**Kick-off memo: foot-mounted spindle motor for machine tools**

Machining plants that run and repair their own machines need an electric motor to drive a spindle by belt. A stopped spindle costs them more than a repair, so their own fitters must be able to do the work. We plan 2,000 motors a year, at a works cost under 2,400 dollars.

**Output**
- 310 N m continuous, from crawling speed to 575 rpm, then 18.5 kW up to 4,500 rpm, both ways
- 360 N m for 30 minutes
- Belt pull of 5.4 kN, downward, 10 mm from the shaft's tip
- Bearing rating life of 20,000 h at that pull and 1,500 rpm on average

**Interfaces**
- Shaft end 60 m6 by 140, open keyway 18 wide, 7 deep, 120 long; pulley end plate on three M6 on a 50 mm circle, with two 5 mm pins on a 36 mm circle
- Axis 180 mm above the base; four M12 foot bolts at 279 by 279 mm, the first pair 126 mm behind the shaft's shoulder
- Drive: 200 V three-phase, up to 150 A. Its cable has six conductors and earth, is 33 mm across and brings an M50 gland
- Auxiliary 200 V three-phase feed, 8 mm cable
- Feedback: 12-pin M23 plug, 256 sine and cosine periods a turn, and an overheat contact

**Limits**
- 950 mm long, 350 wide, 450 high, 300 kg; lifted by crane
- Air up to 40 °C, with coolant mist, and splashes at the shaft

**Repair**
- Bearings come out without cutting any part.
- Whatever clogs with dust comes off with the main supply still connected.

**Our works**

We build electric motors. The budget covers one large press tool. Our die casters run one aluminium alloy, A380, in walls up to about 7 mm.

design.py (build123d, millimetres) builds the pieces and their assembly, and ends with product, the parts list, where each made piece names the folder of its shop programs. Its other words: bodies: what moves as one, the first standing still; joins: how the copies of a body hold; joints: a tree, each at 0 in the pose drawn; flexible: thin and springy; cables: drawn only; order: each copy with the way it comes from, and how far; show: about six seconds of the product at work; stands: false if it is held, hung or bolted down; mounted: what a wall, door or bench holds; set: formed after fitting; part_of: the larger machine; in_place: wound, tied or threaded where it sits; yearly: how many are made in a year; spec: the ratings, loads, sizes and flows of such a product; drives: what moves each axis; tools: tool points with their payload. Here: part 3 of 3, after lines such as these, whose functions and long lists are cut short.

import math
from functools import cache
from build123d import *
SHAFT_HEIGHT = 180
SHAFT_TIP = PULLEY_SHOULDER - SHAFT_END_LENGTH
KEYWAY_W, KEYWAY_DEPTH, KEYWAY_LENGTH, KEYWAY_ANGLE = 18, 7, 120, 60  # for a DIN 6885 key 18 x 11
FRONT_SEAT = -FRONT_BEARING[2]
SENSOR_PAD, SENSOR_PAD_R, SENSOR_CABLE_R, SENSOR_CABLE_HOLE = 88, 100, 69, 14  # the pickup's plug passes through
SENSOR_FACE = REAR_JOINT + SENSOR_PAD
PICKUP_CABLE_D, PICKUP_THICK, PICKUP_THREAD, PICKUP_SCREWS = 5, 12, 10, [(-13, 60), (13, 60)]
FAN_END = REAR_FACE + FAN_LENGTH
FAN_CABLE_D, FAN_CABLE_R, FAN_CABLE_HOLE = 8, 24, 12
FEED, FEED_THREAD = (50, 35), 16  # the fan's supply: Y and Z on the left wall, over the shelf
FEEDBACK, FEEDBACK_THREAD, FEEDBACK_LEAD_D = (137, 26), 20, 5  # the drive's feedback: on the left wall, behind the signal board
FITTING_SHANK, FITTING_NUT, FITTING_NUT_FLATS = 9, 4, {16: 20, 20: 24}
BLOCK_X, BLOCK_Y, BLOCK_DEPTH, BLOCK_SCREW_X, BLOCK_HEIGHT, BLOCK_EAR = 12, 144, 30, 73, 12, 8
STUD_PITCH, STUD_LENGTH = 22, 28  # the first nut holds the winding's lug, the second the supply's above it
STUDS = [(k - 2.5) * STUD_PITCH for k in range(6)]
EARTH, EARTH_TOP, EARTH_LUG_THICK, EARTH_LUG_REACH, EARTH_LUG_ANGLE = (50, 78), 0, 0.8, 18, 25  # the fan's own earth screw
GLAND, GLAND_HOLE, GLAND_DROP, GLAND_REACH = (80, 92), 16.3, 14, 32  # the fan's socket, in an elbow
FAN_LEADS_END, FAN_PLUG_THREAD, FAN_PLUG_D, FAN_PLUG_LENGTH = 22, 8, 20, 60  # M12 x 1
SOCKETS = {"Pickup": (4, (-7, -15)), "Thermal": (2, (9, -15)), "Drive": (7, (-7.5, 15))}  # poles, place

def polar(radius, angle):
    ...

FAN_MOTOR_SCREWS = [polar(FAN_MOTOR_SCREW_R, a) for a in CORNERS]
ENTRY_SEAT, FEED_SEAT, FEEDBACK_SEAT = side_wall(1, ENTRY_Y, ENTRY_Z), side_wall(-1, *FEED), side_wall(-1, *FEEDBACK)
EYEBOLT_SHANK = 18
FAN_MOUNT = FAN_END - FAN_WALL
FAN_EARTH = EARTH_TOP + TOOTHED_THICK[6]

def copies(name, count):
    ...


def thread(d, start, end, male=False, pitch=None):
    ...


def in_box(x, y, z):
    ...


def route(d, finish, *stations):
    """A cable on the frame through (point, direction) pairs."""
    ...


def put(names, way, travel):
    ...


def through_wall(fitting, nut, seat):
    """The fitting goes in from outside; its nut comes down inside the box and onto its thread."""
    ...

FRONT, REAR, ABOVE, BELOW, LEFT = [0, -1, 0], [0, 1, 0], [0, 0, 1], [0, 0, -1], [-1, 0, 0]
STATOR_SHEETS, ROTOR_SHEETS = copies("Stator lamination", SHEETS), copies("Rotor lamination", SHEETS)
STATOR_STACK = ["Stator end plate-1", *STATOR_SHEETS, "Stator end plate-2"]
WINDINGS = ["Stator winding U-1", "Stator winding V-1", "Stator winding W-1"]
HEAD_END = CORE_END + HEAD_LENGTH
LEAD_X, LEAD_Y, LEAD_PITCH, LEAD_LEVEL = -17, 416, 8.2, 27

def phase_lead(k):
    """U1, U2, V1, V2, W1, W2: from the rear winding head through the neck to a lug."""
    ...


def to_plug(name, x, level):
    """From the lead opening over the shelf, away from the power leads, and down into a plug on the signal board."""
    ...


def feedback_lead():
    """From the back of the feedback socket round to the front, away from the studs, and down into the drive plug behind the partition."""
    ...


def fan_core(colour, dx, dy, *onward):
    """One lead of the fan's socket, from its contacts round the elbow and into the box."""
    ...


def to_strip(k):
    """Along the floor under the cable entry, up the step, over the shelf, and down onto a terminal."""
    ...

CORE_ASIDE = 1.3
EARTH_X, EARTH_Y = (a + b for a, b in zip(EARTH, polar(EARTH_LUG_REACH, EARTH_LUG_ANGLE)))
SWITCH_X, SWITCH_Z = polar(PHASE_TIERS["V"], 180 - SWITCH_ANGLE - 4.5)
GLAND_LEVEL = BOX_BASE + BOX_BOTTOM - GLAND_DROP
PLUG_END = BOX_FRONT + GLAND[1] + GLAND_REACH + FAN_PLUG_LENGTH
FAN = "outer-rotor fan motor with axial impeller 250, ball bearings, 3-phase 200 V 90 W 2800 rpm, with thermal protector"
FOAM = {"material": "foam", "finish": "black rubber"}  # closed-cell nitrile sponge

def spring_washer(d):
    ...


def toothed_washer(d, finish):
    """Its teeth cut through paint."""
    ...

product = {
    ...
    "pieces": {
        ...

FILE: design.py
        "Pickup screw": {"bought": "ISO4762 M4x20"},
        "Sensor gasket": {"folder": "sensor_gasket", **FOAM},
        "Sensor cover": {"folder": "sensor_cover", "material": "steel DC01", "finish": "zinc steel"},
        "Cover spring washer": spring_washer(4),
        "Cover screw": {"bought": "ISO7045 M4x8"},
        "Fan housing": {"folder": "fan_housing", "material": "aluminium A380", "finish": "#a8262e paint"},
        "Fan motor": {"bought": FAN, "material": "aluminium", "finish": "aluminium", "grams": 1100,
                      "threads": [thread(4, (*p, 0), (*p, -10)) for p in FAN_MOTOR_SCREWS]},
        "Fan impeller": {"bought": FAN, "material": "steel", "finish": "black paint", "grams": 800},
        "Fan cable bush": {"bought": "split rubber grommet for a hole of 12 and a cable of 8", "material": "rubber", "finish": "black rubber", "grams": 1},
        "Fan motor spring washer": spring_washer(4),
        "Fan motor screw": {"bought": "ISO7045 M4x10"},
        "Fan guard": {"bought": "wire finger guard for a 250 fan", "material": "steel", "finish": "zinc steel", "grams": 135},
        "Guard spring washer": spring_washer(4),
        "Guard screw": {"bought": "ISO7045 M4x10"},
        "Fan housing spring washer": spring_washer(6),
        "Fan housing screw": {"bought": "ISO4762 M6x16"},
        "Neck gasket": {"folder": "neck_gasket", **FOAM},
        "Terminal box": {"folder": "terminal_box", "material": "aluminium A380", "finish": "black paint"},
        "Neck washer": toothed_washer(6, "blackened steel"),
        "Neck spring washer": spring_washer(6),
        "Neck screw": {"bought": "ISO4762 M6x20", "finish": "steel"},
        "Earth stud": {"bought": "ROD M8x50", "finish": "brass"},
        "Earth stud washer": toothed_washer(8, "zinc steel"),
        "Earth stud nut": {"bought": "ISO4032 M8", "finish": "brass"},
        "Entry blank": {"folder": "entry_blank", "material": "rubber NBR", "finish": "black rubber"},
        "Fan socket": {"bought": "M12 power socket, S-coded, 3 poles and earth, 630 V 12 A, IP67, with leads, in a 90 degree elbow M16 x 1.5 with sealing ring", "material": "brass", "finish": "nickel", "grams": 60,
                       "threads": [thread(16, (0, 0, 0), (0, 0, 9), True, 1.5), thread(12, (0, GLAND_REACH, -GLAND_DROP), (0, GLAND_REACH - FAN_PLUG_THREAD, -GLAND_DROP), pitch=1)]},
        "Fan plug": {"bought": "M12 power plug, S-coded, 3 poles and earth, 630 V 12 A, IP67, for cable of 8", "material": "brass", "finish": "nickel", "grams": 40,
                     "threads": [thread(12, (0, 0, 0), (0, 0, -FAN_PLUG_THREAD), True, 1)]},
        "Gland nut": {"bought": "EMC lock nut M16 x 1.5 with cutting teeth", "material": "brass", "finish": "nickel", "grams": 5,  # earths the fan socket's shell
                      "threads": [thread(FEED_THREAD, (0, 0, 0), (0, 0, FITTING_NUT), pitch=1.5)]},
        "Feed gland": {"bought": "cable gland M16 x 1.5 with sealing ring and dust disc, for cable of 5 to 10", "material": "plastic", "finish": "black plastic", "grams": 8,
                       "threads": [thread(FEED_THREAD, (0, 0, 0), (0, 0, -FITTING_SHANK), True, 1.5)]},
        "Feedback socket": {"bought": "shielded M23 signal receptacle, 12 pins, IP67, front mounting M20 x 1.5 with sealing ring", "material": "brass", "finish": "nickel", "grams": 45,
                            "threads": [thread(FEEDBACK_THREAD, (0, 0, 0), (0, 0, -FITTING_SHANK), True, 1.5)]},
        "Feedback nut": {"bought": "EMC lock nut M20 x 1.5 with cutting teeth", "material": "brass", "finish": "nickel", "grams": 7,  # bonds the screens to the box
                         "threads": [thread(FEEDBACK_THREAD, (0, 0, 0), (0, 0, FITTING_NUT), pitch=1.5)]},
        "Terminal block": {"bought": "motor terminal block, thermoset, 6 brass studs M8, 600 V 150 A", "material": "bakelite", "finish": "brown plastic", "grams": 260,
                           "threads": [thread(8, (x, 0, BLOCK_HEIGHT), (x, 0, BLOCK_HEIGHT + STUD_LENGTH), True) for x in STUDS]},
        "Block screw": {"bought": "ISO4762 M5x16"},
        "Cable lug": {"bought": "tubular cable lug 16 mm2 for M8", "material": "copper", "finish": "tin", "grams": 11},
        "Stud washer": {"bought": "ISO7089 M8", "finish": "brass"},
        "Stud nut": {"bought": "ISO4032 M8", "finish": "brass"},
        "Supply washer": {"bought": "ISO7089 M8", "finish": "brass"},
        "Stud spring washer": spring_washer(8),
        "Supply nut": {"bought": "ISO4032 M8", "finish": "brass"},
        "Earth toothed washer": toothed_washer(6, "zinc steel"),
        "Earth lug": {"bought": "crimp ring terminal 1.5 mm2 for M6", "material": "copper", "finish": "tin", "grams": 1},
        "Earth washer": {"bought": "ISO7089 M6", "finish": "brass"},
        "Earth spring washer": spring_washer(6),
        "Earth screw": {"bought": "ISO4762 M6x16", "finish": "brass"},
        "Fan terminals": {"bought": "barrier terminal strip, 3 poles, 300 V 15 A", "material": "plastic", "finish": "black plastic", "grams": 20},
        "Strip screw": {"bought": "ISO7045 M3x10"},
        "Signal board": {"folder": "signal_board", "material": "FR4", "finish": "green"},
        "Board screw": {"bought": "ISO7045 M3x8"},
        "Pickup socket": {"bought": "header JST B4B-XH-A", "material": "plastic", "finish": "white plastic", "grams": 0.4},
        "Thermal socket": {"bought": "header JST B2B-XH-A", "material": "plastic", "finish": "white plastic", "grams": 0.3},
        "Drive socket": {"bought": "header JST B7B-XH-A", "material": "plastic", "finish": "white plastic", "grams": 0.7},
        "Pickup plug": {"bought": "plug JST XHP-4", "material": "plastic", "finish": "white plastic", "grams": 0.4},
        "Thermal plug": {"bought": "plug JST XHP-2", "material": "plastic", "finish": "white plastic", "grams": 0.2},
        "Drive plug": {"bought": "plug JST XHP-7", "material": "plastic", "finish": "white plastic", "grams": 0.6},
        "Lid gasket": {"folder": "lid_gasket", **FOAM},
        "Lid": {"folder": "lid", "material": "aluminium A380", "finish": "black paint"},
        "Lid washer": toothed_washer(5, "blackened steel"),  # earths the lid
        "Lid screw": {"bought": "ISO7045 M5x14", "finish": "blackened steel"},
        "Eyebolt": {"bought": "swivel lifting eye M12 x 18, 500 kg in any direction, ring 54 x 30 on a foot of 30", "material": "steel", "finish": "steel", "grams": 170,
                    "threads": [thread(12, (0, 0, 0), (0, 0, -EYEBOLT_SHANK), True)]},
    },
    "bodies": {
        "frame": ["Front bracket-1"],
        "rotor": ["Shaft-1", "Core key-1", *ROTOR_SHEETS, "Rotor cage-1", *copies("Balancing washer", 2), "Front bearing inner ring-1", "Rear bearing inner ring-1", "Lock nut-1", "Shaft collar-1", "Sensor ring-1"],
        "impeller": ["Fan impeller-1"],
    },
    "joins": [
        *[[a, b, "weld"] for a, b in zip(STATOR_STACK, STATOR_STACK[1:])],  # laser seams from plate to plate, flush under the paint; they also earth every sheet
        *[[winding, STATOR_SHEETS[0], "glue"] for winding in WINDINGS],  # impregnating resin, which bonds them to every sheet
        ["Thermal switch-1", "Stator winding V-1", "glue"],  # laced on and impregnated with the winding
        *[["Rotor cage-1", sheet, "overmould"] for sheet in ROTOR_SHEETS],  # cast through the stack
        *[["Rotor cage-1", name, "stake"] for name in copies("Balancing washer", 2)],
        *[[name, "Shaft-1", "press"] for name in (*ROTOR_SHEETS, "Shaft collar-1", "Sensor ring-1")],  # warmed and shrunk on
        *[[name, "Shaft-1", "press"] for name in ("Core key-1", "Front bearing inner ring-1", "Rear bearing inner ring-1")],
        *[[name, "Front bracket-1", "press"] for name in ("Joint dowel-1", *copies("Rail dowel", 2))],
        *[[name, "Rear bracket-1", "press"] for name in ("Joint dowel-2", "Pickup cable bush-1")],
        ["Fan cable bush-1", "Fan housing-1", "press"],
        ["Entry blank-1", "Terminal box-1", "snap"],
        ["Lid gasket-1", "Lid-1", "glue"],  # self-adhesive
        *[[f"{name} socket-1", "Signal board-1", "solder"] for name in SOCKETS],
        *[[f"{name} plug-1", f"{name} socket-1", "press"] for name in SOCKETS],
    ],
    "joints": [
        {"name": "spindle", "type": "hinge", "on": "frame", "moves": "rotor", "at": [0, FRONT_SEAT / 2, SHAFT_HEIGHT], "axis": REAR},
        {"name": "fan", "type": "hinge", "on": "frame", "moves": "impeller", "at": [0, FAN_MOUNT - 40, SHAFT_HEIGHT], "axis": REAR},
    ],
    "drives": [
        {"joint": "spindle", "by": [WINDINGS[0], "Rotor cage-1"], "rated": 310, "peak": 360, "speed": 4500 * 6},  # all three phases drive the cage; that torque holds to 575 rpm, then the power does
        {"joint": "fan", "by": ["Fan motor-1", "Fan impeller-1"], "rated": 0.2, "peak": 0.4, "speed": 2800 * 6},
    ],
    "tools": [{"on": "Shaft-1", "at": [0, SHAFT_TIP, SHAFT_HEIGHT], "payload_kg": 550}],  # it carries no payload: this is the belt's pull of 5.4 kN
    # Supplies, all from the spindle drive in the machine's cabinet, which holds their breakers and fuses, and whose stop button brakes the motor and opens its contactor:
    #   200 V 3-phase, 135 A peak: six conductors (star or delta outside), in one cable with the earth, through the M50 entry to six M8 studs; 16 mm2 leads, 70 A (78 peak) in each of the windings U, V, W
    #   earth, 16 mm2: an M8 stud of its own in the iron of the rear bracket; bare joint faces, tie bolts and the stack's seams carry it on, serrated washers to box and lid
    #   200 V 3-phase, 0.4 A: through the feed gland to the fan terminals, then to the fan socket, whose plug carries a 4-core cable to the fan motor; the earth cores to the earth screw
    #   5 V, 30 mA: feedback socket (pins 1, 2), screened lead of 7 x 0.14 mm2 to the drive plug on the signal board, which feeds the pickup and returns sine, cosine and their reference (pins 3 to 5)
    #   thermal switch: twin lead to the signal board, passed on to the drive's overheat input (pins 6, 7)
    #   screen of the feedback cable: all round on the feedback socket's shell, and by its toothed nut to the earthed box
    # All leads that pass the winding head are insulated with class H silicone rubber
    "cables": [
        *[phase_lead(k) for k in range(6)],
        route(PICKUP_CABLE_D, "grey rubber", ([0, SENSOR_FACE, SHAFT_HEIGHT + SENSOR_CABLE_R], FRONT), ([0, SENSOR_FACE - 11, SHAFT_HEIGHT + SENSOR_CABLE_R], FRONT),
              ([-5, 408, SHAFT_HEIGHT + 86], [-0.4, 0, 0.9]), ([-27, LEAD_Y + 1, SHAFT_HEIGHT + 132], [0, 0.1, 1]), *to_plug("Pickup", -27, 32)),
        route(3, "white rubber", ([SWITCH_X, HEAD_END + 2, SHAFT_HEIGHT + SWITCH_Z], [0.8, 0.4, 0.45]), ([-22, LEAD_Y + 7, SHAFT_HEIGHT + 135], ABOVE), *to_plug("Thermal", -22, 38)),
        feedback_lead(),
        fan_core("red", -CORE_ASIDE, -CORE_ASIDE, *to_strip(0)),
        fan_core("white", CORE_ASIDE, -CORE_ASIDE, *to_strip(1)),
        fan_core("black", -CORE_ASIDE, CORE_ASIDE, *to_strip(2)),
        fan_core("#9acd32", CORE_ASIDE, CORE_ASIDE, (in_box(EARTH_X, EARTH_Y, FAN_EARTH + 2), [*polar(-1, EARTH_LUG_ANGLE), 0])),
        route(FAN_CABLE_D, "black rubber", ([GLAND[0], PLUG_END - 10, GLAND_LEVEL], REAR), ([GLAND[0], PLUG_END, GLAND_LEVEL], REAR),
              ([44, FAN_END + 34, GLAND_LEVEL - 4], LEFT), ([2, FAN_END + 34, SHAFT_HEIGHT + 58], BELOW),
              ([0, FAN_END + 2, SHAFT_HEIGHT + FAN_CABLE_R], FRONT), ([0, FAN_MOUNT, SHAFT_HEIGHT + FAN_CABLE_R], FRONT)),
    ],
    "order": [
        {"group": "stator", "steps": [
            {"put": STATOR_STACK[:1]},
            *[put(sheet, REAR, 10) for sheet in STATOR_STACK[1:]],
            *[{"put": [winding], "in_place": "wound"} for winding in WINDINGS],
            put("Thermal switch-1", REAR, 20)]},
        {"group": "rotor core", "steps": [
            {"put": ROTOR_SHEETS[:1]},
            *[put(sheet, REAR, 10) for sheet in ROTOR_SHEETS[1:]],
            put("Rotor cage-1", REAR, 10)]},  # it is cast in place
        {"group": "front end", "steps": [
            {"put": ["Front bracket-1"]},
            put("Joint dowel-1", REAR, 15),
            put(copies("Rail dowel", 2), BELOW, 30),
            put(["Front bearing outer ring-1", "Front bearing inner ring-1"], REAR, 80),
            put("Bearing retainer-1", REAR, 50),
            put(copies("Retainer spring washer", 4), REAR, 50),
            put(copies("Retainer screw", 4), REAR, 50)]},
        {"group": "rear end", "steps": [
            {"put": ["Rear bracket-1"]},
            put("Joint dowel-2", FRONT, 15),
            put("Wave washer-1", FRONT, 80)]},
        {"group": "rotor", "steps": [
            {"put": ["Shaft-1"]},
            put("Core key-1", [math.cos(math.radians(KEYWAY_ANGLE)), 0, math.sin(math.radians(KEYWAY_ANGLE))], 30),
            put("@rotor core", REAR, 450),  # shrunk on; then its rim is ground and the rotor balanced
            put("Balancing washer-1", FRONT, 20),
            put("Balancing washer-2", REAR, 20),
            put(["Rear bearing outer ring-1", "Rear bearing inner ring-1"], REAR, 70),
            put("@front end", FRONT, 250),
            put("Lock nut-1", FRONT, 180),
            put("Shaft collar-1", FRONT, 180)]},
        {"group": "fan", "steps": [
            {"put": ["Fan housing-1"]},
            put(["Fan motor-1", "Fan impeller-1"], FRONT, 150),
            put([*copies("Fan motor spring washer", 4), "Fan cable bush-1"], REAR, 20),
            put(copies("Fan motor screw", 4), REAR, 20),
            put("Fan guard-1", REAR, 20),
            put(copies("Guard spring washer", 4), REAR, 20),
            put(copies("Guard screw", 4), REAR, 20)]},
        {"group": "board", "steps": [
            {"put": ["Signal board-1"]},
            put([f"{name} socket-1" for name in SOCKETS], ABOVE, 15)]},
        {"group": "box", "steps": [
            {"put": ["Terminal box-1"]},
            put("Entry blank-1", list(ENTRY_SEAT.z_dir), 20),
            put("Fan socket-1", BELOW, 20),
            put("Gland nut-1", ABOVE, 90),
            *through_wall("Feed gland-1", "Gland nut-2", FEED_SEAT),
            *through_wall("Feedback socket-1", "Feedback nut-1", FEEDBACK_SEAT),
            put(["Terminal block-1", "Fan terminals-1"], ABOVE, 90),
            put("@board", ABOVE, 90),
            put([*copies("Block screw", 2), *copies("Strip screw", 2), *copies("Board screw", 4)], ABOVE, 90)]},
        {"group": "lid", "steps": [
            {"put": ["Lid-1"]},
            put("Lid gasket-1", BELOW, 20)]},
        {"put": ["@stator"]},
        put("@rotor", FRONT, 500),
        put("@rear end", REAR, 120),
        put(copies("Tie bolt", 8), REAR, 450),
        put(copies("Foot rail", 2), BELOW, 30),
        put(copies("Rail screw", 8), BELOW, 40),
        put("Sensor ring-1", REAR, 30),
        put("Pickup cable bush-1", REAR, 30),
        put("Pickup-1", REAR, 30),
        put(copies("Pickup washer", 2), REAR, 30),
        put(copies("Pickup spring washer", 2), REAR, 30),
        put(copies("Pickup screw", 2), REAR, 40),
        put("Sensor gasket-1", REAR, 30),
        put("Sensor cover-1", REAR, 30),
        put(copies("Cover spring washer", 4), REAR, 30),
        put(copies("Cover screw", 4), REAR, 40),
        put(copies("Eyebolt", 2), ABOVE, 30),
        put("Earth stud-1", ABOVE, 20),
        put("Neck gasket-1", ABOVE, 50),
        put("@box", ABOVE, 70),
        put([*copies("Neck washer", 4), "Earth stud washer-1", "Earth toothed washer-1"], ABOVE, 70),
        put(copies("Neck spring washer", 4), ABOVE, 70),
        put(copies("Neck screw", 4), ABOVE, 90),
        *[put(nut, ABOVE, 70) for nut in copies("Earth stud nut", 2)],
        {"put": ["@fan"], "path": [[0, 2, 0], [0, 0, -20], [0, 13, 0], [400, 0, 0]]},  # under the box and past the sensor cover, so that it is changed with the box in place
        put(copies("Fan housing spring washer", 4), REAR, 160),
        put(copies("Fan housing screw", 4), REAR, 160),
        put("Fan plug-1", REAR, 30),
        put([*copies("Cable lug", 6), "Earth lug-1", "Pickup plug-1", "Thermal plug-1", "Drive plug-1"], ABOVE, 70),
        put([*copies("Stud washer", 6), "Earth washer-1"], ABOVE, 70),
        put([*copies("Stud nut", 6), "Earth spring washer-1"], ABOVE, 70),
        put("Earth screw-1", ABOVE, 90),
        put(copies("Supply washer", 7), ABOVE, 70),
        put(copies("Stud spring washer", 7), ABOVE, 70),
        put(copies("Supply nut", 7), ABOVE, 50),
        put("@lid", ABOVE, 20),
        put(copies("Lid washer", 4), ABOVE, 30),
        put(copies("Lid screw", 4), ABOVE, 30),
    ],
    "show": [
        {"move": {"fan": 720}, "seconds": 1},
        {"move": {"spindle": 1080, "fan": 2880}, "seconds": 3, "steady": True},
        {"move": {"spindle": 360, "fan": 4320}, "seconds": 2},
    ],
    "spec": {
        "grams": 250000,
        "size": [None, None, 408],
        "volts": 200,
        "watts": 18500,
        "loads": [{"on": "Shaft-1", "newtons": 5400, "way": BELOW, "at": [0, SHAFT_TIP + 10, SHAFT_HEIGHT]}, {"joint": "spindle", "newton_metres": 360}],
    },
}
